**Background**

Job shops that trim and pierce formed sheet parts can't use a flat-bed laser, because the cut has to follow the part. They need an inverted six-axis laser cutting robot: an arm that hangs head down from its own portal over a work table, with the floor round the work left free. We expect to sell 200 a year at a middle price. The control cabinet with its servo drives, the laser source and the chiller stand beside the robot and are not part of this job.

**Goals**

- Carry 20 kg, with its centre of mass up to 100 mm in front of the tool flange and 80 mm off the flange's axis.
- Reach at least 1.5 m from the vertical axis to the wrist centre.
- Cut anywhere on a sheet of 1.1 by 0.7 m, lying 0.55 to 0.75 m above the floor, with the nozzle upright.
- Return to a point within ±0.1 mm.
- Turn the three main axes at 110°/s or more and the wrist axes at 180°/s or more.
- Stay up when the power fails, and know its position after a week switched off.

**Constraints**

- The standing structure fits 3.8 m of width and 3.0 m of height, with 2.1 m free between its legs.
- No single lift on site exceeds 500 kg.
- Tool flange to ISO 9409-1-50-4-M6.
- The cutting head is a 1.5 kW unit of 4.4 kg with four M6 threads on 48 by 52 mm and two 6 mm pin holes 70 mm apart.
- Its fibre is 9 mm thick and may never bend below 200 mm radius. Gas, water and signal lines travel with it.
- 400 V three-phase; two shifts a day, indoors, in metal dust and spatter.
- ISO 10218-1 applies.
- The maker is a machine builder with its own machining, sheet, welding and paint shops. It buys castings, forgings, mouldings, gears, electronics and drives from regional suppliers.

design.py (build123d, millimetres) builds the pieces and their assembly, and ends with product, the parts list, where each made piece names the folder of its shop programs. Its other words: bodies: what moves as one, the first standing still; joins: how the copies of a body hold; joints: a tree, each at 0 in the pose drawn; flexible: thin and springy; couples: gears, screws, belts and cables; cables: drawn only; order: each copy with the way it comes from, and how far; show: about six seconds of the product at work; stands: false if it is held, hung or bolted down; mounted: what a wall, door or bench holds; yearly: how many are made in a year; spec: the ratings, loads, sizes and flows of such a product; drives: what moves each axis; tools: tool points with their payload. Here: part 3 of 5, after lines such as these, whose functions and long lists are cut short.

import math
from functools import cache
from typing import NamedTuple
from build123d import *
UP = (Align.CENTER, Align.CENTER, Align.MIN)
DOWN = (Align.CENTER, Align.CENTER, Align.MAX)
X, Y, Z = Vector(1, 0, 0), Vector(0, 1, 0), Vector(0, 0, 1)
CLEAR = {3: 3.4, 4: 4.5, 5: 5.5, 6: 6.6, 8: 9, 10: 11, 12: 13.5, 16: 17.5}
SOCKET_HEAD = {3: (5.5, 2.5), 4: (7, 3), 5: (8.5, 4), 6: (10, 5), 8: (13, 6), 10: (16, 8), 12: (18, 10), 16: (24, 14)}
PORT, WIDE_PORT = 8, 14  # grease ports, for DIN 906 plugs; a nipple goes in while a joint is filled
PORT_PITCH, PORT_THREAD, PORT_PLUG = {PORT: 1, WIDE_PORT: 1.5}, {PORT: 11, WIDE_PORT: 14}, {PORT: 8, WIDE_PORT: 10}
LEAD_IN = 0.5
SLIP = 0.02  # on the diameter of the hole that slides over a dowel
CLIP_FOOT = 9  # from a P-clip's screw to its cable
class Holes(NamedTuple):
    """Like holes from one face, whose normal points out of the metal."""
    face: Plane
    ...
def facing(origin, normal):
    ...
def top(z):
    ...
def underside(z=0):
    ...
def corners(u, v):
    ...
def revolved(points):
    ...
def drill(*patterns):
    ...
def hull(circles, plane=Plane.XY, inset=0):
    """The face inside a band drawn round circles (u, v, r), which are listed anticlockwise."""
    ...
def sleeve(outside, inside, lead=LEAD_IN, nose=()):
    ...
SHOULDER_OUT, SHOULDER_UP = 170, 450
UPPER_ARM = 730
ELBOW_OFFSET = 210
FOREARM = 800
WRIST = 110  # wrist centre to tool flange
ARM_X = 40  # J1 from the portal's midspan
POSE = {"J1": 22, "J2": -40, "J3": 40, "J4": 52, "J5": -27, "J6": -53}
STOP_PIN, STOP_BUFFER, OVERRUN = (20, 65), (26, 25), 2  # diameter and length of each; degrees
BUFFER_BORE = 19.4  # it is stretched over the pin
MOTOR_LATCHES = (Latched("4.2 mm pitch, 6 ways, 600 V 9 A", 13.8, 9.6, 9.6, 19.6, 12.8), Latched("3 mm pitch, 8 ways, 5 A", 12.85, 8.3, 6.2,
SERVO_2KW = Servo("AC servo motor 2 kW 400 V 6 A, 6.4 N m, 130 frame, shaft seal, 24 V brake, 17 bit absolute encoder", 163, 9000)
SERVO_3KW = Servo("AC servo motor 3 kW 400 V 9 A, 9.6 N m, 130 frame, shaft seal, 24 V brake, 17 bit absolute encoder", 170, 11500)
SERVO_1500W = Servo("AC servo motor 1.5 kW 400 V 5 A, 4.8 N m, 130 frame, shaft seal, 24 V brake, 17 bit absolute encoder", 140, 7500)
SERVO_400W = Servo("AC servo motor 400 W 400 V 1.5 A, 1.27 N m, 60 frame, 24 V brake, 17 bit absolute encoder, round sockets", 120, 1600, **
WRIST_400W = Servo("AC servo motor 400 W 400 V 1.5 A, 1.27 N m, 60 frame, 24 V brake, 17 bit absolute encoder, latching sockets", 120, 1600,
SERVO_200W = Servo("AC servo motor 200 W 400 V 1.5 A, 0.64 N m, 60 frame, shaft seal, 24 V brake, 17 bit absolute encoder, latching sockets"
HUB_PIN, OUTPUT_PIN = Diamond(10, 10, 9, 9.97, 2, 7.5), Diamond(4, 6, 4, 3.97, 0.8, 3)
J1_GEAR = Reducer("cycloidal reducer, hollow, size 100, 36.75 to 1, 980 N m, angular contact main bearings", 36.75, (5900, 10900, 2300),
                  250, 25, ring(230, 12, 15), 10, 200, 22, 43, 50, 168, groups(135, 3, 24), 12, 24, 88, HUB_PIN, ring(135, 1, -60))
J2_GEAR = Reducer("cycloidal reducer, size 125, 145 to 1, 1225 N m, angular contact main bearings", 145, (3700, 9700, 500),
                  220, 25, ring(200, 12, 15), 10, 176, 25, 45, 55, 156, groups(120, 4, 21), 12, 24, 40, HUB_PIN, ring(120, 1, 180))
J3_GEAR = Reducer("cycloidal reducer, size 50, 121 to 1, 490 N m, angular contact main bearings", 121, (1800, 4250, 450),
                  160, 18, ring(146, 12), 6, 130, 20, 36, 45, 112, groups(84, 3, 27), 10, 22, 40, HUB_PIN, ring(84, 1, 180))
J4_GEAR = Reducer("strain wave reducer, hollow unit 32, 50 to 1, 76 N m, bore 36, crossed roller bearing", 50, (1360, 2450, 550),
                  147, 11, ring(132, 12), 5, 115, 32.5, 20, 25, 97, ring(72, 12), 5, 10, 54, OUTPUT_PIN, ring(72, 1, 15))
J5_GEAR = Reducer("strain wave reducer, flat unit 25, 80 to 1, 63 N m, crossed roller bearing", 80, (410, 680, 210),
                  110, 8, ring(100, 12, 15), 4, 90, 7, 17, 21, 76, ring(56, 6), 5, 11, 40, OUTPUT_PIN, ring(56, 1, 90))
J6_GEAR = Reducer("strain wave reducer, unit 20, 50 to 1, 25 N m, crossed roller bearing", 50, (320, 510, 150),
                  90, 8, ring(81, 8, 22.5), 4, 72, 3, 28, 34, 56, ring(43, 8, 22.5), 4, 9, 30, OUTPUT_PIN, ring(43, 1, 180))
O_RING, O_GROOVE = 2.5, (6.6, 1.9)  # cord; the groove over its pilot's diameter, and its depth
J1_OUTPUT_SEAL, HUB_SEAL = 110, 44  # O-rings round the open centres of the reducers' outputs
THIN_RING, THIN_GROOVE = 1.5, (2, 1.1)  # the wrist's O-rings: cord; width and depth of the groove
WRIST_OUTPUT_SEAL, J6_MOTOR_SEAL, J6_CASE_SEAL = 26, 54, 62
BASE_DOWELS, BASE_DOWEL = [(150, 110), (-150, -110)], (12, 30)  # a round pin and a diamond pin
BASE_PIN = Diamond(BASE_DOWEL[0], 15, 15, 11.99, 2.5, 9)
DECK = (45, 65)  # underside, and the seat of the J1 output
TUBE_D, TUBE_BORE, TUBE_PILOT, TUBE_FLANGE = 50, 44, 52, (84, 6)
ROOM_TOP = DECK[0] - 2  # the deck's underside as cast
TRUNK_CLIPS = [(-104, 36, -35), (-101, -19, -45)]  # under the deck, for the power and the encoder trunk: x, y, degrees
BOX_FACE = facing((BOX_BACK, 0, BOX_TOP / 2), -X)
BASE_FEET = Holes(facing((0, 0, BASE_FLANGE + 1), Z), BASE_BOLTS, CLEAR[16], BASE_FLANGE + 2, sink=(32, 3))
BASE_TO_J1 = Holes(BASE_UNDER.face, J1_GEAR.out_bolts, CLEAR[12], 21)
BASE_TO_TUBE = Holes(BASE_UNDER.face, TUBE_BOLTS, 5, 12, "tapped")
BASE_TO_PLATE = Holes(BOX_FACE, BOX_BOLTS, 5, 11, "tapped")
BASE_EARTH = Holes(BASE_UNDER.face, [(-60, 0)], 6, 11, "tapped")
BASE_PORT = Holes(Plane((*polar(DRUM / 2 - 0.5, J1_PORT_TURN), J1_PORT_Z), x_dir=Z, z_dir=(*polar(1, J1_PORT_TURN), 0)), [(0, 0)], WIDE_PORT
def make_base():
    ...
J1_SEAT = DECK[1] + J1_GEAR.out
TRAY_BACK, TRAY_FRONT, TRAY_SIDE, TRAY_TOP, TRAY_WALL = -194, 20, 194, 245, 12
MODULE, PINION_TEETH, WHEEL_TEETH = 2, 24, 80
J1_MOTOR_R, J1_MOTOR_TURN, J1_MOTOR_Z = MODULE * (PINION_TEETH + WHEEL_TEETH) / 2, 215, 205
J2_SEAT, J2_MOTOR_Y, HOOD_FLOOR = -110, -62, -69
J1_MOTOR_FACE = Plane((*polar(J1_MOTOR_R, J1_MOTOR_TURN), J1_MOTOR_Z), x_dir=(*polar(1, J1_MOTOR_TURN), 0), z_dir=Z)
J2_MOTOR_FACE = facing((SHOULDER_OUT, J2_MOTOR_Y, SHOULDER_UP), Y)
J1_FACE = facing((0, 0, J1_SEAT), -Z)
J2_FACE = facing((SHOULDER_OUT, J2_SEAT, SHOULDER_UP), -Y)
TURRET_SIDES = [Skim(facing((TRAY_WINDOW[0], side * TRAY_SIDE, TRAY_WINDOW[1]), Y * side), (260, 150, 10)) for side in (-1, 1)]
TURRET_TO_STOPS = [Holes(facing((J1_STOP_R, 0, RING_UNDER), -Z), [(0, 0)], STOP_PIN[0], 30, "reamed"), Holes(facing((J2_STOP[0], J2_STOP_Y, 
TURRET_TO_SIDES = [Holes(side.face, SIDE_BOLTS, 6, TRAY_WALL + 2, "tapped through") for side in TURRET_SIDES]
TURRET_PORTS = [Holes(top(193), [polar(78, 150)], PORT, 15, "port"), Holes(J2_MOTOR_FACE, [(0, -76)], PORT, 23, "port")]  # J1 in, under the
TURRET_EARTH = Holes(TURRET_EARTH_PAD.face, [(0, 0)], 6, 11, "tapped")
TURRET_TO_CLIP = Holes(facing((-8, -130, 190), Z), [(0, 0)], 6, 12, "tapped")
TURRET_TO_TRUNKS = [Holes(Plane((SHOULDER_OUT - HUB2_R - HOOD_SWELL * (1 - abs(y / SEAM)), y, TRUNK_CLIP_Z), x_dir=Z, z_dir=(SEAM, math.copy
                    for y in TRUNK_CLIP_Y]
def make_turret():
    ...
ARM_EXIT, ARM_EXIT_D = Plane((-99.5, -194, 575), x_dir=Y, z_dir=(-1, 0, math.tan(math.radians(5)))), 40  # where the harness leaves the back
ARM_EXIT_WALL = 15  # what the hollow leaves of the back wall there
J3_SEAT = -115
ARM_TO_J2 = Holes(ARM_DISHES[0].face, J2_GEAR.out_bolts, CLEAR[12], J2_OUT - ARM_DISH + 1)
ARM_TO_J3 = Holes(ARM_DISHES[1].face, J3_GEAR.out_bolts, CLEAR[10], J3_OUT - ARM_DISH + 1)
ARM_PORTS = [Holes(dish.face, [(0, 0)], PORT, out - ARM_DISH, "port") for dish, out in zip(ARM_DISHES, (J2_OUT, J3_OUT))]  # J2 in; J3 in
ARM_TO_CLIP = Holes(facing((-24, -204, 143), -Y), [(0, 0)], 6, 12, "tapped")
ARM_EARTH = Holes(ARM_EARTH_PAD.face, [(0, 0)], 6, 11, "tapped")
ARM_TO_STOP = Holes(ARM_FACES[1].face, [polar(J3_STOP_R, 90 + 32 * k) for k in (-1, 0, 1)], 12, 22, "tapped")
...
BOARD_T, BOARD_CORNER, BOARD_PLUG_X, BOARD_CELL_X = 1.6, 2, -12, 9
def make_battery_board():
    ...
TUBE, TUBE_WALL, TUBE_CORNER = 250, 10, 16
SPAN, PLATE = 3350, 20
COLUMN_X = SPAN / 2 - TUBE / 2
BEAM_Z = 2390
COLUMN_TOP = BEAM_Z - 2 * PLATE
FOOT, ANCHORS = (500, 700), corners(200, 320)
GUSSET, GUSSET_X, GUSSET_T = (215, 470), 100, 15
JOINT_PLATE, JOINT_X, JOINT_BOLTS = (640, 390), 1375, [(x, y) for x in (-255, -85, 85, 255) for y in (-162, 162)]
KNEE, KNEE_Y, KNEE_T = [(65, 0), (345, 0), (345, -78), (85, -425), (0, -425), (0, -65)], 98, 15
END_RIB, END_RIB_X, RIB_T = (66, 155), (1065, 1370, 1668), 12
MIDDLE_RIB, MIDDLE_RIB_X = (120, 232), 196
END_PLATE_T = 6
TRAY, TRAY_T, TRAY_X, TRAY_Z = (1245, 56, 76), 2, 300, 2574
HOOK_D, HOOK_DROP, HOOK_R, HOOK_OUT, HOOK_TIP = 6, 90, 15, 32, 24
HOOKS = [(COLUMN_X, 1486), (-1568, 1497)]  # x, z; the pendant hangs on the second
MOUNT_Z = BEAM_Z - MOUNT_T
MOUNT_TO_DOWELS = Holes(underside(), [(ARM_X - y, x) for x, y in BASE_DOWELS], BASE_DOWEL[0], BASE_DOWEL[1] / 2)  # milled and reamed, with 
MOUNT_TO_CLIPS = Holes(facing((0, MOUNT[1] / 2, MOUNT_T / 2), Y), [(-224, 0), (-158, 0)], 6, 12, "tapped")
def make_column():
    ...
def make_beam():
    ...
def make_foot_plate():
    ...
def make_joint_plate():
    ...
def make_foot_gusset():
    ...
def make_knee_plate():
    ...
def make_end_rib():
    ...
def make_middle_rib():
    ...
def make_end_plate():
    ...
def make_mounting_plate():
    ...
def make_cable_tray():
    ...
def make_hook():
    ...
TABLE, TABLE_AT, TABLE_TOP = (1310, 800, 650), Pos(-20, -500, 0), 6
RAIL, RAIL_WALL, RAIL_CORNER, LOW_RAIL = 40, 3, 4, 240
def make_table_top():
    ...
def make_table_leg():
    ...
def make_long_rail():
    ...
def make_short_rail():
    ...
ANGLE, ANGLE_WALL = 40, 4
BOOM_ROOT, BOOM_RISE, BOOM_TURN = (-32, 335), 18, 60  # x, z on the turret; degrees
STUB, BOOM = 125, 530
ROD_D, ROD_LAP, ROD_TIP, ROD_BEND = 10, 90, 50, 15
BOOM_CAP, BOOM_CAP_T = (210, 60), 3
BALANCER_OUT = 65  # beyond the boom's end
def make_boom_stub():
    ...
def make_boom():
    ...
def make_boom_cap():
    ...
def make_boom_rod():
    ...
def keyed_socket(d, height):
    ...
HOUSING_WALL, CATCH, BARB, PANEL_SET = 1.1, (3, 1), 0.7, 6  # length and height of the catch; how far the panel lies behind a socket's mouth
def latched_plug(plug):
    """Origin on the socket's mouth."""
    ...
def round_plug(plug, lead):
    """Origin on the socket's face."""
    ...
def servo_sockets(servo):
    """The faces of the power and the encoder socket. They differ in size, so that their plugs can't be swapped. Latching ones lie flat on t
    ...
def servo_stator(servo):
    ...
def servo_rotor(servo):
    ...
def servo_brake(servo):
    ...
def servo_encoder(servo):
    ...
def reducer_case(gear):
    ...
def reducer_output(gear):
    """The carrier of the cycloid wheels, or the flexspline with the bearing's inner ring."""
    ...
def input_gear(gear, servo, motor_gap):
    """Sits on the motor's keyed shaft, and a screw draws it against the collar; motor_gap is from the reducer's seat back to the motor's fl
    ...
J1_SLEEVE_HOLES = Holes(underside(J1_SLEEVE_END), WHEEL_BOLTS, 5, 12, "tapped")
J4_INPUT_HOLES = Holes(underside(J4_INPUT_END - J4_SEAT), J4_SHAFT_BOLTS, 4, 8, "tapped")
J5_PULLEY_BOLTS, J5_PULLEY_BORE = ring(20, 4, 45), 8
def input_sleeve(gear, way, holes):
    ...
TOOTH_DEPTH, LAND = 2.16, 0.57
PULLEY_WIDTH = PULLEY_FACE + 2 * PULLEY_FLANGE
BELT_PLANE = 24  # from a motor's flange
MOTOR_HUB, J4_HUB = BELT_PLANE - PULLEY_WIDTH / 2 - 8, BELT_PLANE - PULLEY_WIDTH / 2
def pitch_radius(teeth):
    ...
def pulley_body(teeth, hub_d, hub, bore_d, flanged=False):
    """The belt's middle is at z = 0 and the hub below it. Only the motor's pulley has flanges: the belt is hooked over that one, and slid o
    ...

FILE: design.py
MOTOR_PULLEY_SCREW = Holes(facing((16, 0, -PULLEY_WIDTH / 2 - MOTOR_HUB / 2), X), [(0, 0)], 4, 8, "tapped through")
J4_PULLEY_SCREW = Holes(facing((26, 0, -PULLEY_WIDTH / 2 - J4_HUB / 2), X), [(0, 0)], 5, 10, "tapped through")


def make_motor_pulley():
    with BuildPart() as pulley:
        add(pulley_body(SMALL_PULLEY, 30, MOTOR_HUB, SERVO_400W.shaft + 0.02, flanged=True))
        Box(SERVO_400W.shaft / 2 + 2.3, SERVO_400W.key + 0.02, 100, align=(Align.MIN, Align.CENTER, Align.CENTER), mode=Mode.SUBTRACT)
        drill(MOTOR_PULLEY_SCREW)
    return pulley.part


def make_j4_pulley():
    with BuildPart() as pulley:
        add(pulley_body(J4_PULLEY, 50, J4_HUB - 1, 35))
        drill(J4_PULLEY_SCREW)
    return pulley.part


def make_j5_pulley():
    with BuildPart() as pulley:
        add(pulley_body(SMALL_PULLEY, 0, 0, J5_PULLEY_BORE))
        drill(Holes(top(PULLEY_WIDTH / 2), J5_PULLEY_BOLTS, CLEAR[4], PULLEY_WIDTH + 1, sink=(7.5, 4.5)))
    return pulley.part


def belt(first, second, centres, teeth):
    """Round a pulley at the origin and one at x = centres."""
    r1, r2 = pitch_radius(first), pitch_radius(second)
    slant = math.asin((r1 - r2) / centres)
    run = centres * math.cos(slant)

    def point(s, out):
        """s along the loop from the second pulley's far side, out from the pitch line."""
        side, s = (1, s) if s <= teeth * BELT_PITCH / 2 else (-1, teeth * BELT_PITCH - s)
        arc = r2 * (math.pi / 2 - slant)
        along = min(max(s - arc, 0), run) / run
        turn = min(s, arc) / r2 + max(s - arc - run, 0) / r1
        r = r2 + (r1 - r2) * along + out
        return centres * (1 - along) + r * math.cos(turn), side * r * math.sin(turn)

    tooth = [(-1.6, 0), (-1.3, 1.1), (-0.6, 1.9), (0.6, 1.9), (1.3, 1.1), (1.6, 0)]
    with BuildPart() as loop:
        with BuildSketch():
            add(hull([(0, 0, r1 + 1.2), (centres, 0, r2 + 1.2)]))
            Polygon(*[point((k * BELT_PITCH + u) % (teeth * BELT_PITCH), -LAND + 0.03 - depth) for k in range(teeth) for u, depth in tooth], align=None, mode=Mode.SUBTRACT)
        extrude(amount=BELT_WIDTH / 2, both=True)
    return loop.part


# ---------------------------------------------------------------- bought: standard parts
def cap_screw(d, length):
    head, key = SOCKET_HEAD[d]
    with BuildPart() as screw:
        add(revolved([(0, -length), (0.4 * d, -length), (d / 2, 0.1 * d - length), (d / 2, 0), (head / 2, 0), (head / 2, 0.9 * d), (head / 2 - 0.1 * d, d), (0, d)]))
        with BuildSketch(top(d)):
            RegularPolygon(key / 2, 6, major_radius=False)
        extrude(amount=-0.55 * d, mode=Mode.SUBTRACT)
    return screw.part


def set_screw(d, length):
    with BuildPart() as screw:
        Cylinder(d / 2, length, align=DOWN)
        chamfer(screw.edges().sort_by(Axis.Z)[0], 0.12 * d)
        with BuildSketch():
            RegularPolygon(d / 4, 6, major_radius=False)
        extrude(amount=-d / 2, mode=Mode.SUBTRACT)
    return screw.part


def stud(d, length):
    with BuildPart() as rod:
        Cylinder(d / 2, length, align=DOWN)
        chamfer(rod.edges().sort_by(Axis.Z)[0], 0.6)
    return rod.part


def hexagon(across, height, bore_d):
    with BuildPart() as piece:
        with BuildSketch():
            RegularPolygon(across / 2, 6, major_radius=False)
            Circle(bore_d / 2, mode=Mode.SUBTRACT)
        extrude(amount=height)
    return piece.part


def plain_ring(inner, outer, width, lead=0):
    return sleeve([(outer, width)], [(inner, width)], lead)


def dowel_pin(d, length):
    return sleeve([(d, length)], [(0, length)], d / 10)


def diamond_pin(size):
    """Origin on the shank's end; the lands lie toward x."""
    d, shank, head, across, land, flanks = size
    with BuildPart() as pin:
        add(sleeve([(d + 0.02, shank), (across, shank + head)], [(0, shank + head)], d / 10, (d / 3, 15)))
        with BuildSketch(top(shank)):
            Circle(d)
            Polygon((d / 2, land / 2), (0, flanks / 2), (-d / 2, land / 2), (-d / 2, -land / 2), (0, -flanks / 2), (d / 2, -land / 2), align=None, mode=Mode.SUBTRACT)
        extrude(amount=head, mode=Mode.SUBTRACT)
    return pin.part


def hexagon_bolt(d, length, across, head):
    with BuildPart() as bolt:
        with BuildSketch():
            RegularPolygon(across / 2, 6, major_radius=False)
        extrude(amount=head)
        add(stud(d, length))
    return bolt.part


def o_ring(pilot, cord=O_RING):
    with BuildPart() as seal:
        Torus((pilot + cord) / 2, cord / 2)
    return seal.part


def bearing_ring(sizes, outer):
    d, od, width = sizes
    land, ball = (2 * d + od) / 6, (od - d) / 5
    track = [(land, 0), (land, 0.3 * width), (land + ball, 0.3 * width), (land + ball, 0.7 * width), (land, 0.7 * width), (land, width)]
    return revolved([((od if outer else d) / 2, width), ((od if outer else d) / 2, 0), *track])


def make_lip_seal():
    return revolved([(25, 5.6), (28, 1.6), (28, 0), (36, 0), (36, 8), (34, 8), (34, 2), (30, 2), (28.5, 7), (26, 7)])


def post_hole(d, length):
    return Holes(top(length), [(0, 0)], d, 2 * d, "tapped")


def spacer_post(d, length):
    with BuildPart() as post:
        with BuildSketch():
            RegularPolygon(SOCKET_HEAD[d][0] / 2, 6, major_radius=False, rotation=30)
        extrude(amount=length)
        add(stud(d, 2 * d))
        drill(post_hole(d, length))
    return post.part


CLIP_BAND, CLIP_WALL, CLIP_LEGS = 15, 2.8, 2.2
SUPPLY = 20  # both cables from the cabinet


def clip_centre(d):
    """x and z of the cable in its clip."""
    return -d / 2 - CLIP_FOOT, d / 2 + CLIP_WALL


def p_clip(d):
    """Rubber-lined. Origin under its screw; the cable runs along y."""
    x, z = clip_centre(d)
    with BuildPart() as clip:
        with BuildSketch(Plane.XZ):
            with Locations((7.5, 0)):
                Rectangle(7.5 - x, CLIP_LEGS, align=(Align.MAX, Align.MIN))
            with Locations((x, z)):
                Circle(z - 0.1)
                Circle(d / 2, mode=Mode.SUBTRACT)
        extrude(amount=CLIP_BAND / 2, both=True)
        drill(Holes(top(CLIP_LEGS), [(0, 0)], 6.4, CLIP_LEGS))
    return clip.part


LUG_T, LUG_END, LUG_TUBE, LOCK_WASHER = 1.7, 18, 5.5, (6.1, 11.8, 1.6)


def make_earth_lug():
    with BuildPart() as lug:
        with BuildSketch():
            add(hull([(0, 0, 5), (9, 0, 2.5)]))
            Circle(3.2, mode=Mode.SUBTRACT)
        extrude(amount=LUG_T)
        with BuildSketch(Plane.YZ.offset(LUG_END)), Locations((0, LUG_TUBE / 2 + 0.1)):
            Circle(LUG_TUBE / 2)
            Circle(1.9, mode=Mode.SUBTRACT)
        extrude(amount=-10)
    return lug.part


def grommet(bore_d, hole, wall):
    lip, barb = hole / 2 + 3, hole / 2 + (hole - bore_d) / 4
    return revolved([(bore_d / 2, -wall - 3), (hole / 2 - 1, -wall - 3), (barb, -wall), (hole / 2, -wall), (hole / 2, 0), (lip, 0), (lip, 3), (bore_d / 2, 3)])


GLAND_THREAD, GLAND_HEIGHT, GLAND_NUT = 14, 46, 7


def make_harness_gland():
    """Origin on the wall's outer face."""
    with BuildPart() as gland:
        add(hexagon(53, 11, HARNESS))
        add(revolved([(HARNESS / 2, -GLAND_THREAD), (GLAND / 2, -GLAND_THREAD), (GLAND / 2, 0), (23, 0), (23, 16), (26, 16), (26, 36), (19, GLAND_HEIGHT), (HARNESS / 2, GLAND_HEIGHT)]))
    return gland.part


def mouth_bush(bore_d, wall):
    """Snaps into a tube's end."""
    r = bore_d / 2
    return revolved([(r - wall, -8), (r - 0.5, -8), (r + 0.02, -7), (r + 0.02, 0), (r + 1.5, 0), (r + 1.5, 2), (r, 2), (r - wall, 0)])


HOOD_SIZE, HOUSING_HEIGHT, HOOD_HEIGHT, HOOD_GLAND = (43, 93.5), 28, 72, 26
HOOD_LUGS, HOOD_LOCKS = (12, 116, 8), Holes(top(HOUSING_HEIGHT), [(0, -52), (0, 52)], 5, 12, "tapped")
SHELL, SHELL_HEIGHT, SHELL_LAP, SHELL_PLUG = 28.6, 22, 12, 60


def make_power_socket():
    """Bulkhead housing with its pin modules, and a boss at each end for the hood's screws."""
    with BuildPart() as socket:
        extrude(pierced((HOOD_SIZE[0], 113), 4, (CLEAR[4], POWER_BOLTS)), 4)
        extrude(pierced(HOOD_SIZE, 4), HOUSING_HEIGHT)
        extrude(pierced((POWER_CUTOUT[0] - 1, POWER_CUTOUT[1] - 4), 2), -14)
        extrude(pierced(HOOD_LUGS[:2], 5), HOUSING_HEIGHT)
        drill(HOOD_LOCKS)
    return socket.part


def make_power_plug():
    """Hood with its socket modules and gland. Origin on the housing's rim."""
    with BuildPart() as plug:
        extrude(pierced(HOOD_SIZE, 4), HOOD_HEIGHT)
        fillet(plug.faces().sort_by(Axis.Z)[-1].edges(), 3)
        extrude(pierced(HOOD_LUGS[:2], 5, (CLEAR[5], HOOD_LOCKS.at)), HOOD_LUGS[2])
        with Locations((0, 0, HOOD_HEIGHT)):
            add(hexagon(32, HOOD_GLAND, SUPPLY))
    return plug.part


def make_encoder_socket():
    with BuildPart() as socket:
        extrude(pierced((33.3, 33.3), 3, (CLEAR[3], ENCODER_BOLTS)), 3)
        Cylinder(SHELL / 2 - 1, 14, align=DOWN)
        add(keyed_socket(SHELL, SHELL_HEIGHT))
    return socket.part


def make_encoder_plug():
    """Origin on the socket's face."""
    r = SHELL / 2
    return revolved([(0, 0), (r, 0), (r, -SHELL_LAP), (r + 3, -SHELL_LAP), (r + 3, 10), (r, 10), (r, SHELL_PLUG), (SUPPLY / 2, SHELL_PLUG), (SUPPLY / 2, SHELL_PLUG - 8), (0, SHELL_PLUG - 8)])


# ---------------------------------------------------------------- bought: cutting head
# Origin on its back, on J6; z is away from the flange, x runs toward the nozzle.
HEAD_TOP, HEAD_LOW, NOZZLE_TIP = -16, 162, 284
BEAM = facing((0, 0, HEAD_SIDE / 2), X)
DRAWERS = [(HEAD_TOP + 14, 21), (HEAD_LOW - 23, 22)]  # of the two cover glasses: x, height
DIAL_X = 88


def make_head_body():
    with BuildPart() as body:
        with BuildSketch(BEAM.offset(HEAD_TOP)):
            RectangleRounded(HEAD_SIDE, HEAD_SIDE, 4)
        extrude(amount=HEAD_LOW - HEAD_TOP)
        with BuildSketch(BEAM.offset(HEAD_LOW)):
            RectangleRounded(66, 68, 8)
        extrude(amount=20)
        add(BEAM * revolved([(0, HEAD_LOW + 20), (29, HEAD_LOW + 20), (29, HEAD_LOW + 32), (26, HEAD_LOW + 34), (12, NOZZLE_TIP - 24), (0, NOZZLE_TIP - 24)]))
        add(BEAM * revolved([(0, HEAD_TOP), (18, HEAD_TOP), (18, HEAD_LOW + 20), (5, NOZZLE_TIP - 24), (0, NOZZLE_TIP - 24)]), mode=Mode.SUBTRACT)
        with Locations([(x, 0, HEAD_SIDE) for x, _ in DRAWERS]):
            Box(DRAWERS[0][1], HEAD_SIDE - 6, 8, align=(Align.MIN, Align.CENTER, Align.MAX), mode=Mode.SUBTRACT)
        with Locations((HEAD_LOW + 12, HEAD_SIDE / 2 - 6, HEAD_SIDE / 2)):  # gas elbow
            Box(16, 32, 16, align=(Align.CENTER, Align.MIN, Align.CENTER))
        with Locations(facing((HEAD_LOW + 8, HEAD_SIDE / 2 + 18, HEAD_SIDE / 2), -X)):
            Cylinder(8, 40, align=UP)
        with Locations((DRAWERS[0][0] + DRAWERS[0][1] + 4, 0, HEAD_SIDE)):  # finger notch under the upper drawer
            Box(8, 22, 4, mode=Mode.SUBTRACT)
        drill(HEAD_THREADS, Holes(underside(), HEAD_DOWELS, 6 + SLIP, 8, "reamed"))
    return body.part


HEAD_THREADS = Holes(underside(), HEAD_BOLTS, 6, 11, "tapped")


def make_head_drawer():
    with BuildPart() as drawer:
        Box(DRAWERS[0][1], HEAD_SIDE - 6, 10, align=(Align.MIN, Align.CENTER, Align.MIN))
        with Locations([(DRAWERS[0][1] / 2, y, 10) for y in (-27, 27)]):  # thumb screws
            Cylinder(6, 7, align=UP)
        with Locations([(DRAWERS[0][1] / 2, y, 10) for y in (-15, 15)]):  # the glass holder's screws
            Cylinder(2, 1, align=UP)
        with Locations([(DRAWERS[0][1] / 2, y, 10) for y in (-4, 4)]):  # grip
            Box(14, 2, 2)
    return drawer.part


def make_head_dial():
    with BuildPart() as dial:
        extrude(pierced((56, 56), 3), 5)
        with Locations([(u, v, 5) for u, v in corners(23, 23)]):
            Cylinder(2, 1, align=UP)
        with PolarLocations(20, 16), Locations((0, 0, 5)):  # focus scale
            Box(4, 0.6, 0.6, mode=Mode.SUBTRACT)
    return dial.part


def make_head_knob():
    return revolved([(0, 0), (15, 0), (15, 8), (12, 11), (5, 11), (5, 9), (0, 9)])


def make_head_collimator():
    return revolved([(14, 0), (32, 0), (31, 10), (26, 18), (26, 32), (24, 34), (24, 78), (14, 78)])


def make_head_fibre_plug():
    """QBH socket with its plug, water nipples and bend guard."""
    with BuildPart() as plug:
        guard = [(9 - 1.5 * (k % 2), 158 + 4 * k) for k in range(13)]
        add(revolved([(0, 0), (23, 0), (24, 12), (24, 22), (17, 34), (10.5, 36), (10.5, 118), (14, 120), (14, 156), *guard, (0, 206)]))
        with Locations([(0, y, 46) for y in (-18, 18)]):
            Cylinder(5.5, 32, align=UP)
        with Locations((0, 0, 46)):
            Box(8, 46, 8, align=UP)
    return plug.part


def make_head_nozzle():
    return revolved([(5, 0), (10, 0), (10, 12), (8, 16), (2.5, 24), (0.75, 24), (0.75, 18)])


def make_head_preamplifier():
    with BuildPart() as box:
        extrude(pierced((54, 34), 3), 34)
        with Locations(facing((-27, 0, 17), -X)):
            Cylinder(7, 38, align=UP)
        with Locations(facing((27, 0, 17), X)):
            Cylinder(5, 18, align=UP)
    return box.part


def make_head_sensor_box():
    with BuildPart() as box:
        extrude(pierced((88, 44), 4), 20)
        with Locations((-12, 0, 20)):
            Cylinder(6, 9, align=UP)
    return box.part


# ---------------------------------------------------------------- bought: balancer and pendant
BALANCER_DROP = 158


def make_balancer():
    """Hangs by its eye on a rod along x through the origin."""
    with BuildPart() as case:
        extrude(hull([(0, -68, 50), (-13, 12 - BALANCER_DROP, 12), (13, 12 - BALANCER_DROP, 12)], Plane.XZ), 26, both=True)
        fillet(case.edges().filter_by(lambda e: abs(e.center().Y) > 25), 8)
        with Locations(facing((0, 0, 0), X)):
            with Locations((-5, 0, 0)):
                Torus(ROD_D / 2 + 5 + 4, 4)
        with Locations((0, 0, -BALANCER_DROP + 1)):  # rope clip
            Cylinder(5, 16, align=DOWN)
        for side in (-1, 1):
            extrude(hull([(0, -68, 36), (-12, 42 - BALANCER_DROP, 6), (12, 42 - BALANCER_DROP, 6)], facing((0, 26 * side, 0), -Y)), 1, both=True, mode=Mode.SUBTRACT)  # sunk face
        with Locations(facing((0, 0, 22 - BALANCER_DROP), Y)), GridLocations(14, 1, 2, 1):  # the case's screws
            Cylinder(3, 54)
        with Locations(facing((0, 0, -68), Y)):  # spring arbor
            Cylinder(9, 60)
    return case.part


PENDANT_TILT, PENDANT_T = 8, 36
PENDANT_EYE, EYE_R, EYE_WIRE = 76, 11, 3  # it hangs by this eye
SCREEN, STOP_AT = (140, 104), (84, 82)
PENDANT_KEYS = [(86, 42 - 13 * k) for k in range(7)] + [(-68 + 19 * k, -66) for k in range(7)] + [(-104, 30 - 17 * k) for k in range(5)] + [(110, -20 - 16 * k) for k in range(3)]


def make_pendant_case():
    """Its face looks toward +z."""
    with BuildPart() as case:
        with BuildSketch():
            add(hull([(-104, 48, 18), (-98, -60, 20), (108, -60, 20), (108, 44, 16)]))
            add(hull([(STOP_AT[0] + 4, STOP_AT[1], 28), (10, 52, 12), (104, 44, 16)]))
        extrude(amount=PENDANT_T)
        fillet(case.faces().sort_by(Axis.Z)[-1].edges(), 4)
        with Locations((-14, 0, PENDANT_T)):
            Box(*SCREEN, 3, align=DOWN, mode=Mode.SUBTRACT)
        with Locations([(u, v, PENDANT_T) for u, v in PENDANT_KEYS]):
            Box(13, 9, 1.5, align=UP)
        with Locations((STOP_AT[0] - 32, STOP_AT[1] - 6, PENDANT_T)):  # mode key
            Cylinder(7, 6, align=UP)
        with Locations(Plane((-56, -78, PENDANT_T / 2), z_dir=-Y)):  # cable outlet
            Cone(9, 6, 26, align=UP)
        with Locations((0, PENDANT_EYE, EYE_WIRE + 1)):
            Torus(EYE_R, EYE_WIRE)
    return case.part


def make_pendant_screen():
    return flat(pierced((SCREEN[0] - 0.2, SCREEN[1] - 0.2), 1), 2)


def make_stop_collar():
    return plain_ring(16, 38, 2)


def make_stop_button():
    return revolved([(0, 0), (8, 0), (8, 10), (13, 12), (13, 18), (9, 22), (0, 23)])


# ---------------------------------------------------------------- where the links stand
ROOM = Location()
BASE = Pos(ARM_X, 0, MOUNT_Z) * Rot(0, 0, -90) * Rot(180, 0, 0)
TURRET = BASE * Rot(0, 0, POSE["J1"])
ARM = TURRET * Pos(SHOULDER_OUT, 0, SHOULDER_UP) * Rot(0, POSE["J2"], 0)
ELBOW = ARM * Pos(0, 0, UPPER_ARM) * Rot(0, POSE["J3"], 0)
FORE = ELBOW * Pos(0, 0, ELBOW_OFFSET) * Rot(POSE["J4"], 0, 0)
HAND = FORE * Pos(FOREARM, 0, 0) * Rot(0, POSE["J5"], 0)
TOOL = HAND * Rot(POSE["J6"], 0, 0)
OVER = Rot(180, 0, 0)  # turns a piece over about its x


def at(frame, plane, lift=0):
    return frame * plane.location * Pos(0, 0, lift)


def spot(frame, *point):
    return (frame * Pos(*point)).position


def way(frame, *direction):
    return spot(frame, *direction) - frame.position


def upright(point, out, thickness):
    """A plate that stands on the point, with its x along out."""
    return Plane(Vector(point) - out.cross(Z) * thickness / 2, x_dir=out, z_dir=out.cross(Z)).location


J1_CASE, J1_OUTPUT = at(TURRET, J1_FACE), at(BASE, J1_FACE)
J2_CASE, J2_OUTPUT = at(TURRET, J2_FACE), at(ARM, facing((0, J2_SEAT, 0), -Y))
J3_CASE, J3_OUTPUT = at(ELBOW, J3_FACE), at(ARM, facing((0, J3_SEAT, UPPER_ARM), -Y))
J4_CASE, J4_OUTPUT = at(ELBOW, J4_FACE), at(FORE, facing((J4_SEAT, 0, 0), X))
J5_CASE, J5_OUTPUT = at(FORE, facing((FOREARM, J5_SEAT, 0), Y)), at(HAND, facing((0, J5_SEAT, 0), Y))
J6_CASE, J6_OUTPUT = at(HAND, facing((J6_SEAT, 0, 0), X)), at(TOOL, facing((J6_SEAT, 0, 0), X))
J1_MOTOR = at(TURRET, J1_MOTOR_FACE) * Rot(0, 0, -90) * OVER
J2_MOTOR = at(TURRET, J2_MOTOR_FACE) * Rot(0, 180, 0)
J3_MOTOR = at(ELBOW, J3_MOTOR_FACE) * Rot(0, 180, 0)
J4_PLATE_AT = at(ELBOW, J4_MOTOR_FACE)
J4_MOTOR = J4_PLATE_AT * Rot(0, 0, 90)
J5_PLATE_AT = at(FORE, J5_MOTOR_FACE)
J5_MOTOR = J5_PLATE_AT * Rot(0, 0, 180)
J6_FLANGE_AT = at(HAND, WRIST_FACES[2].face)
J6_MOTOR = J6_FLANGE_AT * Rot(0, 0, -90)
WHEEL_AT = TURRET * Rot(0, 0, J1_MOTOR_TURN) * Pos(0, 0, WHEEL_Z)
PINION_AT = at(TURRET, J1_MOTOR_FACE, PINION_Z - J1_MOTOR_Z) * Rot(0, 0, 180 / PINION_TEETH)
J1_ROTOR = PINION_AT * Pos(0, 0, J1_MOTOR_Z - PINION_Z) * OVER
J1_BEARING_AT, J1_SEAL_AT = TURRET * Pos(0, 0, J1_SEAT + 67), TURRET * Pos(0, 0, J1_SEAT + 85.5) * OVER
TUBE_AT = BASE * Pos(0, 0, DECK[0] - TUBE_FLANGE[1])
J4_SHAFT_AT = at(ELBOW, facing((J4_INPUT_END + 2.5, 0, ELBOW_OFFSET), -X))
J4_REAR = at(ELBOW, ELBOW_PADS[1].face)
J4_PULLEY_AT = J4_REAR * Pos(0, 0, BELT_PLANE)
J5_PULLEY_AT = at(FORE, J5_FACE, BELT_PLANE)
LINER_BUSH_AT = at(FORE, facing((WEB[0] + 0.1, 0, 0), X))
TRUNNION_AT = at(HAND, facing((0, TRUNNION_Y, 0), Y))
J5_BEARING_AT = at(FORE, facing((FOREARM, BEARING_Y, 0), Y))
TOOL_FLANGE_AT = at(TOOL, facing((TOOL_FLANGE_X, 0, 0), X))
ADAPTER_AT = at(TOOL, facing((WRIST, 0, 0), X))
HEAD = ADAPTER_AT * Pos(0, 0, ADAPTER_T)
PANEL_AT = at(BASE, BOX_FACE)
EARTHS_AT = [at(frame, hole.face) * Pos(*hole.at[0]) * Rot(0, 0, turn) for frame, hole, turn in ((BASE, BASE_EARTH, 180), (TURRET, TURRET_EARTH, -90), (ELBOW, ELBOW_EARTH, -130), (ARM, ARM_EARTH, 90))]
EARTH_HEADS = [place * Pos(0, 0, LUG_T + LOCK_WASHER[2]) for place in EARTHS_AT]
BOARD_AT = PANEL_AT * Pos(BOARD_U, 0, -BOARD_GAP) * OVER
STEADY_AT = J4_REAR * Pos(0, 0, STEADY_POST)
CLIPS_AT = [at(TURRET, TURRET_TO_CLIP.face) * Rot(0, 0, 205), at(ARM, ARM_TO_CLIP.face) * Rot(0, 0, -12)]
SUPPLY_CLIPS_AT = [at(Pos(0, 0, MOUNT_Z), MOUNT_TO_CLIPS.face) * Pos(*place) * Rot(0, 0, turn) for place, turn in zip(MOUNT_TO_CLIPS.at, (180, 0))]
BASE_CLIPS_AT = [BASE * Pos(x, y, ROOM_TOP) * Rot(0, 0, turn) * OVER for x, y, turn in TRUNK_CLIPS]
HOOD_CLIPS_AT = [at(TURRET, hole.face) * Rot(0, 0, turn) for hole, turn in zip(TURRET_TO_TRUNKS, (90, -90))]
ARCH_POST_AT = at(ELBOW, ARCH_FACE) * Pos(*ELBOW_TO_POST.at[0])
ARCH_CLIP_AT = ARCH_POST_AT * Pos(0, 0, ARCH_POST) * Rot(0, 0, 90)
BRACKET_AT = at(ELBOW, ELBOW_TO_BREAK.face)
BREAKS_AT = [at(BRACKET_AT, Plane((BRACKET_T + PANEL_SET, 0, z), x_dir=Y, z_dir=X)) for z in BREAK_HEIGHTS]
GUARD_AT = J4_REAR * Pos(0, 0, GUARD_COLLAR - ELBOW_BEARING.steps[0][1]) * OVER
GROMMETS_AT = [at(ELBOW, ELBOW_OUTLET.face, -3), at(ELBOW, ELBOW_WAY.face, -ELBOW_WAY.steps[0][1])]
TUBE_ENDS_AT = [TUBE_AT * OVER, TUBE_AT * Pos(0, 0, TUBE_LENGTH)]
ELBOW_COVER_AT = at(ELBOW, ELBOW_REAR.face, GASKET_GAP)
GLAND_AT = at(ELBOW_COVER_AT, ELBOW_LID_PORT.face)
COVERS_AT = [at(FORE, holes.face, GASKET_GAP) for holes in FOREARM_TO_COVERS]
LID_AT = at(HAND, WRIST_TO_LID.face, GASKET_GAP)
UNDER = Pos(0, 0, -(GASKET + GASKET_GAP) / 2)  # from a cover to its gasket
STOPS_AT = [at(frame, hole.face, -hole.depth) for frame, hole in ((TURRET, TURRET_TO_STOPS[0]), (TURRET, TURRET_TO_STOPS[1]), (ELBOW, ELBOW_TO_STOP))]
POWER_SOCKET_AT, ENCODER_SOCKET_AT = (PANEL_AT * Pos(u, v, PANEL_T) for u, v in (POWER_AT, ENCODER_AT))
LINER_ENDS_AT = [LINER_BUSH_AT * Pos(0, 0, LINER_BUSH.length), LINER_BUSH_AT * Pos(0, 0, LINER_BUSH.length - LINER_LENGTH) * OVER]
SIDE_STUD_AT = at(TURRET, TURRET_SIDES[0].face) * Pos(*SIDE_STUD) * OVER
SERVOS = {"J1": (J1_MOTOR, SERVO_2KW), "J2": (J2_MOTOR, SERVO_3KW), "J3": (J3_MOTOR, SERVO_1500W), "J4": (J4_MOTOR, SERVO_400W), "J5": (J5_MOTOR, WRIST_400W), "J6": (J6_MOTOR, SERVO_200W)}
MAIN_LEADS, TRUNKS = (12, 5), (SUPPLY, 12)  # power and encoder of J1 to J3, and of all axes through J1
STUB_AT = TURRET * Pos(BOOM_ROOT[0], TRAY_SIDE + BOOM_PLATE_T, BOOM_ROOT[1]) * Rot(0, BOOM_RISE, 0) * Rot(0, 0, 90)

BOOM_AT = STUB_AT * Pos(STUB, 0, 0) * Rot(0, 0, -BOOM_TURN)
ROD_AT = BOOM_AT * Pos(BOOM - ROD_LAP, -ANGLE_WALL - ROD_D / 2, -ANGLE_WALL - ROD_D / 2)
BALANCER_AT = Plane(spot(ROD_AT, ROD_LAP + BALANCER_OUT, 0, 0) + Z * 0.33, x_dir=(*tuple(way(ROD_AT, 1, 0, 0))[:2], 0), z_dir=Z).location
HOOKS_AT = [Pos(x, -TUBE / 2 - HOOK_D / 2, z) for x, z in HOOKS]
PENDANT_AT = HOOKS_AT[1] * Pos(0, -HOOK_R - 6, -HOOK_DROP - HOOK_R - EYE_R + EYE_WIRE + HOOK_D / 2) * Rot(90, 0, PENDANT_TILT) * Pos(0, -PENDANT_EYE, -EYE_WIRE - 1)
SIDES = (-1, 1)
JOINTS_XY = [(side * JOINT_X + x, y) for side in SIDES for x, y in JOINT_BOLTS]
ANCHORS_XY = [(side * COLUMN_X + x, y) for side in SIDES for x, y in ANCHORS]
TABLE_X, TABLE_DEPTH, TOP_RAIL = (TABLE[0] - RAIL) / 2, (TABLE[1] - RAIL) / 2, TABLE[2] - TABLE_TOP - RAIL / 2


def seats(frame, holes, lift=None):
    """Where screw heads bear: in the counterbore, or lift over the face."""
    return [at(frame, holes.face, -holes.sink[1] if lift is None else lift) * Pos(u, v) for u, v in holes.at]


def on_flange(frame, gear):
    return [frame * Pos(u, v, gear.flange) for u, v in gear.bolts]


def behind(frame, servo):
    return [frame * Pos(u, v, -servo.flange) * OVER for u, v in servo.bolts]


def sockets_at(k, *axes):
    """k is 0 for power and 1 for the encoder."""
    return [at(SERVOS[axis][0], servo_sockets(SERVOS[axis][1])[k]) for axis in axes]


def across_line(pin, centre):
    """Turns a diamond pin's lands square to the line from the pilot or the round pin."""
    axis = way(pin, 0, 0, 1)
    return Plane(pin.position, x_dir=(pin.position - centre.position).cross(axis), z_dir=axis).location


def dowel_at(output, gear):
    return across_line(output * Pos(*gear.dowel_at[0], gear.out + gear.dowel.shank) * OVER, output)


def in_groove(frame, seat):
    return at(frame, seat.face, -THIN_GROOVE[1] / 2)


PLUGS = [place for frame, ports in ((TURRET, TURRET_PORTS), (ARM, ARM_PORTS), (ELBOW, [ELBOW_PORT]), (J6_FLANGE_AT, J6_PORTS[:1]), (TOOL_FLANGE_AT, J6_PORTS[1:])) for port in ports for place in seats(frame, port, -0.5)]
PINS_AT = seats(Pos(0, 0, MOUNT_Z), MOUNT_TO_DOWELS, -MOUNT_TO_DOWELS.depth)
HEAD_PINS_AT = seats(ADAPTER_AT, ADAPTER_TO_DOWELS, -ADAPTER_TO_DOWELS.depth)
FLOOR_PLUGS = [place for holes in FOREARM_HOLDS for place in seats(FORE, holes, -0.5)]
# ISO 4762 screws, class 12.9, set with threadlocker: thread, length, places, and the body that they move with
SCREWS = {
    "Beam bolt": (16, 80, [Pos(x, y, COLUMN_TOP - 3) * OVER for x, y in JOINTS_XY], "portal"),
    "Base bolt": (16, 50, seats(BASE, BASE_FEET), "portal"),
    "J1 output screw": (12, 40, seats(BASE, BASE_TO_J1), "portal"),
    "Cable tube screw": (5, 16, seats(BASE, BASE_TO_TUBE, TUBE_FLANGE[1]), "portal"),
    "Earth screw": (6, 12, [EARTH_HEADS[0]], "portal"),
    "Turret earth screw": (6, 12, [EARTH_HEADS[1]], "turret"),
    "Elbow earth screw": (6, 12, [EARTH_HEADS[2]], "elbow"),
    "Arm earth screw": (6, 12, [EARTH_HEADS[3]], "upper arm"),
    "Connector plate screw": (5, 12, seats(BASE, BASE_TO_PLATE, PANEL_T), "portal"),
    "Power socket screw": (4, 8, seats(PANEL_AT, PANEL_TO_SOCKETS[0], 4), "portal"),
    "Hood screw": (5, 16, seats(POWER_SOCKET_AT, HOOD_LOCKS, HOOD_LUGS[2]), "portal"),
    "Socket screw": (3, 6, seats(PANEL_AT, PANEL_TO_SOCKETS[1], 3), "portal"),
    "Supply clip screw": (6, 12, [place * Pos(0, 0, CLIP_LEGS) for place in SUPPLY_CLIPS_AT], "portal"),
    "Base clip screw": (6, 12, [place * Pos(0, 0, CLIP_LEGS) for place in BASE_CLIPS_AT], "portal"),
    "Standoff screw": (3, 6, [PANEL_AT * Pos(u, v, PANEL_T) for u, v in PANEL_STANDOFFS], "portal"),
    "Board screw": (3, 6, [BOARD_AT * Pos(u, v, BOARD_T) for u, v in BOARD_BOLTS], "portal"),
    "J1 case screw": (10, 40, on_flange(J1_CASE, J1_GEAR), "turret"),
    "J1 motor screw": (8, 25, behind(J1_MOTOR, SERVO_2KW), "turret"),
    "Wheel screw": (5, 25, seats(WHEEL_AT, WHEEL.holes[0]), "J1 input"),
    "Pinion screw": (8, 16, [PINION_AT * Pos(0, 0, PINION_SEAT - PINION_WASHER[2]) * OVER], "J1 rotor"),
    "Side plate screw": (6, 12, seats(TURRET, TURRET_TO_SIDES[0], SIDE_T), "turret"),
    "Boom plate screw": (6, 16, seats(TURRET, TURRET_TO_SIDES[1], BOOM_PLATE_T), "turret"),
    "Turret clip screw": (6, 12, [CLIPS_AT[0] * Pos(0, 0, CLIP_LEGS)], "turret"),
    "Hood clip screw": (6, 12, [place * Pos(0, 0, CLIP_LEGS) for place in HOOD_CLIPS_AT], "turret"),
    "Arm clip screw": (6, 12, [CLIPS_AT[1] * Pos(0, 0, CLIP_LEGS)], "upper arm"),
    "J2 case screw": (10, 40, on_flange(J2_CASE, J2_GEAR), "turret"),
    "J2 motor screw": (8, 22, behind(J2_MOTOR, SERVO_3KW), "turret"),
    "J2 gear screw": (8, 35, [J2_MOTOR * Pos(0, 0, SERVO_3KW.reach + SERVO_3KW.grip)], "J2 rotor"),
    "J2 output screw": (12, 40, seats(ARM, ARM_TO_J2, RING_T), "upper arm"),
    "J3 output screw": (10, 45, seats(ARM, ARM_TO_J3, RING_T), "upper arm"),
    "Stop block screw": (12, 30, seats(ARM, ARM_TO_STOP, BLOCK_T), "upper arm"),
    "J3 case screw": (6, 30, on_flange(J3_CASE, J3_GEAR), "elbow"),
    "J3 motor screw": (8, 25, behind(J3_MOTOR, SERVO_1500W), "elbow"),
    "J3 gear screw": (8, 35, [J3_MOTOR * Pos(0, 0, SERVO_1500W.reach + SERVO_1500W.grip)], "J3 rotor"),
    "J4 case screw": (5, 20, on_flange(J4_CASE, J4_GEAR), "elbow"),
    "J4 shaft screw": (4, 12, seats(J4_SHAFT_AT, J4_SHAFT.holes[0]), "J4 input"),
    "J4 motor screw": (5, 12, behind(J4_MOTOR, SERVO_400W), "elbow"),
    "J4 plate screw": (5, 16, seats(ELBOW, ELBOW_TO_PLATE, MOTOR_PLATE), "elbow"),
    "Steady screw": (4, 10, seats(ELBOW, ELBOW_TO_STEADY, STEADY_POST + STEADY_T), "elbow"),
    "Bracket screw": (4, 10, seats(ELBOW, ELBOW_TO_BREAK, BRACKET_T), "elbow"),
    "Lead clip screw": (6, 12, [ARCH_CLIP_AT * Pos(0, 0, CLIP_LEGS)], "elbow"),
    "Elbow cover screw": (5, 20, seats(ELBOW_COVER_AT, ELBOW_LID_HOLES), "elbow"),
    "J4 output screw": (5, 20, [at(FORE, FOREARM_WEB.face) * Pos(u, v) for u, v in J4_GEAR.out_bolts], "forearm"),
    "J5 case screw": (4, 16, seats(FORE, FOREARM_TO_J5, J5_GEAR.flange), "forearm"),
    "J5 motor screw": (5, 12, behind(J5_MOTOR, WRIST_400W), "forearm"),
    "J5 plate screw": (5, 14, seats(FORE, FOREARM_TO_PLATE, MOTOR_PLATE), "forearm"),
    "J5 pulley screw": (4, 16, [J5_PULLEY_AT * Pos(u, v, PULLEY_WIDTH / 2 - 4.5) for u, v in J5_PULLEY_BOLTS], "J5 input"),
    "Belt cover screw": (4, 16, seats(COVERS_AT[0], cheek_cover_holes(DRIVE_CHEEK)), "forearm"),
    "Cable cover screw": (4, 16, seats(COVERS_AT[1], cheek_cover_holes(CABLE_CHEEK)), "forearm"),
    "J5 output screw": (5, 14, seats(HAND, WRIST_TO_J5), "wrist"),
    "Trunnion screw": (5, 20, seats(TRUNNION_AT, TRUNNION.holes[0]), "wrist"),
    "J6 motor screw": (5, 14, behind(J6_MOTOR, SERVO_200W), "wrist"),
    "J6 gear screw": (5, 16, [J6_MOTOR * Pos(0, 0, SERVO_200W.reach + SERVO_200W.grip)], "J6 rotor"),
    "J6 case screw": (4, 30, on_flange(J6_CASE, J6_GEAR), "wrist"),
    "Wrist lid screw": (4, 10, seats(HAND, WRIST_TO_LID, GASKET_GAP + LID_T), "wrist"),
    "Tool flange screw": (4, 12, seats(TOOL_FLANGE_AT, TOOL_FLANGE.holes[0]), "flange"),
    "Adapter screw": (6, 16, seats(ADAPTER_AT, ADAPTER_TO_FLANGE), "flange"),
    "Head screw": (6, 16, seats(ADAPTER_AT, ADAPTER_TO_HEAD), "flange"),
}


def screws(name):
    d, length, places, _ = SCREWS[name]
    screw = cap_screw(d, length)
    return [place * screw for place in places]


J1_BEARING, J4_BEARING, J5_BEARING = (60, 78, 10), (35, 47, 7), (TRUNNION_D, 90, 10)  # 6812, 6807, 6814
SEALED_AT = -O_GROOVE[1] / 2

if __name__ == "__main__":
    column, foot, gusset, joint_plate, knee = make_column(), make_foot_plate(), make_foot_gusset(), make_joint_plate(), make_knee_plate()
    end_rib, middle_rib, end_plate, tray, hook = make_end_rib(), make_middle_rib(), make_end_plate(), make_cable_tray(), make_hook()
    leg, long_rail, short_rail = make_table_leg(), make_long_rail(), make_short_rail()
    washer, nut, anchor, anchor_washer, anchor_nut = plain_ring(17, 30, 3), hexagon(24, 14.8, 16), stud(20, 60), plain_ring(21, 37, 3), hexagon(30, 18, 20)
    standoff, motor_seal, hub_seal = hexagon(5.5, BOARD_GAP, 3), o_ring(SERVO_2KW.pilot), o_ring(HUB_SEAL)
    grease_plug, clip, post, lug, lock_washer = set_screw(PORT, PORT_PLUG[PORT]), p_clip(HARNESS), spacer_post(4, STEADY_POST), make_earth_lug(), plain_ring(*LOCK_WASHER)
    motor_pulley, grub, dowel, drawer = make_motor_pulley(), set_screw(4, 6), dowel_pin(*WRIST_DOWEL), make_head_drawer()
    hub_dowel, output_dowel, tool_dowel, stop_pin, buffer = diamond_pin(HUB_PIN), diamond_pin(OUTPUT_PIN), dowel_pin(6, 14), make_stop_pin(), plain_ring(BUFFER_BORE, *STOP_BUFFER)
    supply_clip, trunk_clip, floor_plug, edge_bush, tube_bush = p_clip(SUPPLY), p_clip(TRUNKS[1]), set_screw(8, 8), mouth_bush(LINER_D - 2 * LINER_WALL, 1.5), mouth_bush(TUBE_BORE, 3)
    outlet_grommet, output_seal = grommet(22, WAY_D, WAY_WALL), o_ring(WRIST_OUTPUT_SEAL, THIN_RING)
    main_plugs, wrist_plugs = [round_plug(plug, lead) for plug, lead in zip(SERVO_2KW.plugs, MAIN_LEADS)], [latched_plug(plug) for plug in MOTOR_LATCHES]
    assembly = Compound(children=[
        *[Pos(side * COLUMN_X, 0, PLATE) * column for side in SIDES],  # Column
        *[Pos(side * COLUMN_X, 0, 0) * foot for side in SIDES],  # Foot plate
        *[upright((side * COLUMN_X + x, y * TUBE / 2, PLATE), Y * y, GUSSET_T) * gusset for side in SIDES for x, y in corners(GUSSET_X, 1)],  # Foot gusset
        *[Pos(side * JOINT_X, 0, z) * joint_plate for z in (COLUMN_TOP, COLUMN_TOP + PLATE) for side in SIDES],  # Joint plate
        *[upright((side * (COLUMN_X - TUBE / 2), y * KNEE_Y, COLUMN_TOP), X * -side, KNEE_T) * knee for side in SIDES for y in SIDES],  # Knee plate
        *[place * hook for place in HOOKS_AT],  # Hook
        Pos(-SPAN / 2, 0, BEAM_Z + TUBE / 2) * Rot(0, 90, 0) * make_beam(),  # Beam-1
        *[upright((side * x, y * TUBE / 2, BEAM_Z), Y * y, RIB_T) * end_rib for side in SIDES for x in END_RIB_X for y in SIDES],  # End rib
        *[upright((x, y * TUBE / 2, BEAM_Z), Y * y, RIB_T) * middle_rib for x, y in corners(MIDDLE_RIB_X, 1)],  # Middle rib
        *[upright((side * (SPAN + END_PLATE_T) / 2, 0, BEAM_Z + TUBE / 2), Y, END_PLATE_T) * end_plate for side in SIDES],  # End plate
        Pos(0, 0, MOUNT_Z) * make_mounting_plate(),  # Mounting plate-1
        *[Pos(x, -(TUBE + TRAY[1]) / 2, TRAY_Z) * tray for x in (-TRAY_X - TRAY[0], TRAY_X)],  # Cable tray
        *screws("Beam bolt"),  # Beam bolt
        *[Pos(x, y, z) * washer for z in (BEAM_Z, COLUMN_TOP - 3) for x, y in JOINTS_XY],  # Beam washer
        *[Pos(x, y, BEAM_Z + 3) * nut for x, y in JOINTS_XY],  # Beam nut
        *[Pos(x, y, 60) * anchor for x, y in ANCHORS_XY],  # Anchor stud
        *[Pos(x, y, PLATE) * anchor_washer for x, y in ANCHORS_XY],  # Anchor washer
        *[Pos(x, y, PLATE + 3) * anchor_nut for x, y in ANCHORS_XY],  # Anchor nut
        TABLE_AT * Pos(0, 0, TABLE[2] - TABLE_TOP) * make_table_top(),  # Table top-1
        *[TABLE_AT * Pos(x, y, 0) * leg for x, y in corners(TABLE_X, TABLE_DEPTH)],  # Table leg
        *[TABLE_AT * Pos(RAIL / 2 - TABLE_X, y * TABLE_DEPTH, z) * Rot(0, 90, 0) * long_rail for z in (LOW_RAIL, TOP_RAIL) for y in SIDES],  # Long rail
        *[TABLE_AT * Pos(x * TABLE_X, TABLE_DEPTH - RAIL / 2, z) * Rot(90, 0, 0) * short_rail for z in (LOW_RAIL, TOP_RAIL) for x in SIDES],  # Short rail
        PENDANT_AT * make_pendant_case(),  # Pendant case-1
        PENDANT_AT * Pos(-14, 0, PENDANT_T - 3) * make_pendant_screen(),  # Pendant screen-1
        PENDANT_AT * Pos(*STOP_AT, PENDANT_T) * make_stop_collar(),  # Stop collar-1
        PENDANT_AT * Pos(*STOP_AT, PENDANT_T) * make_stop_button(),  # Stop button-1
        # base
        PINS_AT[0] * dowel_pin(*BASE_DOWEL),  # Base dowel-1
        across_line(PINS_AT[1], PINS_AT[0]) * diamond_pin(BASE_PIN),  # Diamond pin-1
        *[place * supply_clip for place in (*SUPPLY_CLIPS_AT, BASE_CLIPS_AT[0], HOOD_CLIPS_AT[0])],  # Supply clip
        *[place * trunk_clip for place in (BASE_CLIPS_AT[1], HOOD_CLIPS_AT[1])],  # Trunk clip
        *screws("Supply clip screw"),  # Supply clip screw
        *screws("Base clip screw"),  # Base clip screw
        *screws("Hood clip screw"),  # Hood clip screw
        BASE * make_base(),  # Base-1
        at(BASE, BASE_PORT.face, -1) * set_screw(WIDE_PORT, PORT_PLUG[WIDE_PORT]),  # Base grease plug-1
        *screws("Base bolt"),  # Base bolt
        TUBE_AT * make_cable_tube(),  # Cable tube-1
        BASE * Pos(0, 0, DECK[0] - SEALED_AT) * o_ring(TUBE_PILOT),  # Tube seal-1
        *screws("Cable tube screw"),  # Cable tube screw
        *[place * tube_bush for place in TUBE_ENDS_AT],  # Tube bush
        *[place * lug for place in EARTHS_AT],  # Earth lug
        *[place * Pos(0, 0, LUG_T) * lock_washer for place in EARTHS_AT],  # Earth lock washer
        *screws("Earth screw"),  # Earth screw
        *screws("Turret earth screw"),  # Turret earth screw
        *screws("Elbow earth screw"),  # Elbow earth screw
        *screws("Arm earth screw"),  # Arm earth screw
        PANEL_AT * make_connector_plate(),  # Connector plate-1
        *screws("Connector plate screw"),  # Connector plate screw
        POWER_SOCKET_AT * make_power_socket(),  # Power socket-1
        *screws("Power socket screw"),  # Power socket screw
        POWER_SOCKET_AT * Pos(0, 0, HOUSING_HEIGHT) * make_power_plug(),  # Power plug-1
        *screws("Hood screw"),  # Hood screw
        ENCODER_SOCKET_AT * make_encoder_socket(),  # Encoder socket-1
        ENCODER_SOCKET_AT * Pos(0, 0, SHELL_HEIGHT) * make_encoder_plug(),  # Encoder plug-1
        *screws("Socket screw"),  # Socket screw
        *[PANEL_AT * Pos(u, v, -BOARD_GAP) * standoff for u, v in PANEL_STANDOFFS],  # Standoff
        *screws("Standoff screw"),  # Standoff screw
        BOARD_AT * make_battery_board(),  # Battery board-1
        *screws("Board screw"),  # Board screw
        # J1
        J1_CASE * reducer_case(J1_GEAR),  # J1 reducer case-1
        J1_OUTPUT * reducer_output(J1_GEAR),  # J1 reducer output-1
        J1_CASE * Rot(0, 0, -J1_MOTOR_TURN) * input_sleeve(J1_GEAR, 54, J1_SLEEVE_HOLES),  # J1 reducer input-1
        J1_CASE * Pos(0, 0, SEALED_AT) * o_ring(J1_GEAR.body),  # J1 case seal-1
        J1_OUTPUT * Pos(0, 0, J1_GEAR.out - SEALED_AT) * o_ring(J1_OUTPUT_SEAL),  # J1 output seal-1
        *screws("J1 case screw"),  # J1 case screw
        *screws("J1 output screw"),  # J1 output screw
        *[dowel_at(output, gear) * hub_dowel for output, gear in ((J1_OUTPUT, J1_GEAR), (J2_OUTPUT, J2_GEAR), (J3_OUTPUT, J3_GEAR))],  # Hub dowel

        *[place * stop_pin for place in STOPS_AT],  # Stop pin
        *[place * Pos(0, 0, STOP_PIN[1] - STOP_BUFFER[1] - LEAD_IN) * buffer for place in STOPS_AT],  # Stop buffer
        WHEEL_AT * make_j1_wheel(),  # J1 wheel-1
        *screws("Wheel screw"),  # Wheel screw
        J1_BEARING_AT * bearing_ring(J1_BEARING, True),  # J1 bearing outer ring-1
        J1_BEARING_AT * bearing_ring(J1_BEARING, False),  # J1 bearing inner ring-1
        J1_SEAL_AT * make_lip_seal(),  # Lip seal-1
        J1_MOTOR * servo_stator(SERVO_2KW),  # J1 motor stator-1
        J1_ROTOR * servo_rotor(SERVO_2KW),  # J1 motor rotor-1
        J1_MOTOR * servo_brake(SERVO_2KW),  # J1 motor brake-1
        J1_MOTOR * servo_encoder(SERVO_2KW),  # J1 motor encoder-1
        *screws("J1 motor screw"),  # J1 motor screw
        *[motor * Pos(0, 0, -SEALED_AT) * motor_seal for motor in (J1_MOTOR, J2_MOTOR, J3_MOTOR)],  # Motor seal
        *[place * main_plugs[0] for place in sockets_at(0, "J1", "J2", "J3")],  # Motor power plug
        *[place * main_plugs[1] for place in sockets_at(1, "J1", "J2", "J3")],  # Motor encoder plug
        PINION_AT * make_j1_pinion(),  # J1 pinion-1
        PINION_AT * Pos(0, 0, PINION_SEAT - PINION_WASHER[2]) * plain_ring(*PINION_WASHER),  # Pinion washer-1
        *screws("Pinion screw"),  # Pinion screw
        TURRET * make_turret(),  # Turret-1
        at(TURRET, TURRET_SIDES[0].face) * make_side_plate(),  # Side plate-1
        *screws("Side plate screw"),  # Side plate screw
        SIDE_STUD_AT * hexagon_bolt(8, 20, 13, 5.3),  # Side plate bolt-1
        SIDE_STUD_AT * OVER * Pos(0, 0, SIDE_T) * hexagon(13, 6.8, 8),  # Side plate nut-1
        at(TURRET, TURRET_SIDES[1].face) * make_boom_plate(),  # Boom plate-1
        *screws("Boom plate screw"),  # Boom plate screw
        STUB_AT * OVER * make_boom_stub(),  # Boom stub-1
        BOOM_AT * OVER * make_boom(),  # Boom-1
        BOOM_AT * Pos(BOOM - BOOM_CAP[0] / 2, BOOM_CAP[1] / 2 - ANGLE, 0) * make_boom_cap(),  # Boom cap-1
        ROD_AT * make_boom_rod(),  # Boom rod-1
        BALANCER_AT * make_balancer(),  # Balancer-1
        # J2
        J2_CASE * reducer_case(J2_GEAR),  # J2 reducer case-1
        J2_OUTPUT * reducer_output(J2_GEAR),  # J2 reducer output-1
        J2_CASE * Rot(0, 0, 180) * input_gear(J2_GEAR, SERVO_3KW, J2_MOTOR_Y - J2_SEAT),  # J2 reducer input-1
        J2_CASE * Pos(0, 0, SEALED_AT) * o_ring(J2_GEAR.body),  # J2 case seal-1
        *screws("J2 case screw"),  # J2 case screw
        J2_MOTOR * servo_stator(SERVO_3KW),  # J2 motor stator-1
        J2_MOTOR * servo_rotor(SERVO_3KW),  # J2 motor rotor-1
        J2_MOTOR * servo_brake(SERVO_3KW),  # J2 motor brake-1
        J2_MOTOR * servo_encoder(SERVO_3KW),  # J2 motor encoder-1
        *screws("J2 motor screw"),  # J2 motor screw
        *screws("J2 gear screw"),  # J2 gear screw
        ARM * make_upper_arm(),  # Upper arm-1
        at(ARM, ARM_TO_CAP.face) * set_screw(8, 10),  # Hub cap-1
        at(ARM, ARM_EXIT) * grommet(HARNESS, ARM_EXIT_D, ARM_EXIT_WALL),  # Harness grommet-1
        at(ARM, ARM_TO_J2.face) * make_j2_pressure_ring(),  # J2 pressure ring-1
        *screws("J2 output screw"),  # J2 output screw
        *[output * Pos(0, 0, gear.out - SEALED_AT) * hub_seal for output, gear in ((J2_OUTPUT, J2_GEAR), (J3_OUTPUT, J3_GEAR))],  # Hub seal
        *[place * grease_plug for place in PLUGS],  # Grease plug
        *[place * clip for place in CLIPS_AT],  # Harness clip
        *screws("Turret clip screw"),  # Turret clip screw
        *screws("Arm clip screw"),  # Arm clip screw
        # J3
        J3_CASE * reducer_case(J3_GEAR),  # J3 reducer case-1
        J3_OUTPUT * reducer_output(J3_GEAR),  # J3 reducer output-1
        J3_CASE * Rot(0, 0, 180) * input_gear(J3_GEAR, SERVO_1500W, J3_MOTOR_Y - J3_SEAT),  # J3 reducer input-1
        J3_CASE * Pos(0, 0, SEALED_AT) * o_ring(J3_GEAR.body),  # J3 case seal-1
        *screws("J3 case screw"),  # J3 case screw
        at(ARM, ARM_TO_J3.face) * make_j3_pressure_ring(),  # J3 pressure ring-1
        *screws("J3 output screw"),  # J3 output screw
        at(ARM, ARM_TO_STOP.face) * make_j3_stop_block(),  # J3 stop block-1
        *screws("Stop block screw"),  # Stop block screw
        J3_MOTOR * servo_stator(SERVO_1500W),  # J3 motor stator-1
        J3_MOTOR * servo_rotor(SERVO_1500W),  # J3 motor rotor-1
        J3_MOTOR * servo_brake(SERVO_1500W),  # J3 motor brake-1
        J3_MOTOR * servo_encoder(SERVO_1500W),  # J3 motor encoder-1
        *screws("J3 motor screw"),  # J3 motor screw
        *screws("J3 gear screw"),  # J3 gear screw
        ELBOW * make_elbow(),  # Elbow-1
        # J4
        J4_CASE * reducer_case(J4_GEAR),  # J4 reducer case-1
        J4_OUTPUT * reducer_output(J4_GEAR),  # J4 reducer output-1
        J4_CASE * input_sleeve(J4_GEAR, 36, J4_INPUT_HOLES),  # J4 reducer input-1
        *screws("J4 case screw"),  # J4 case screw
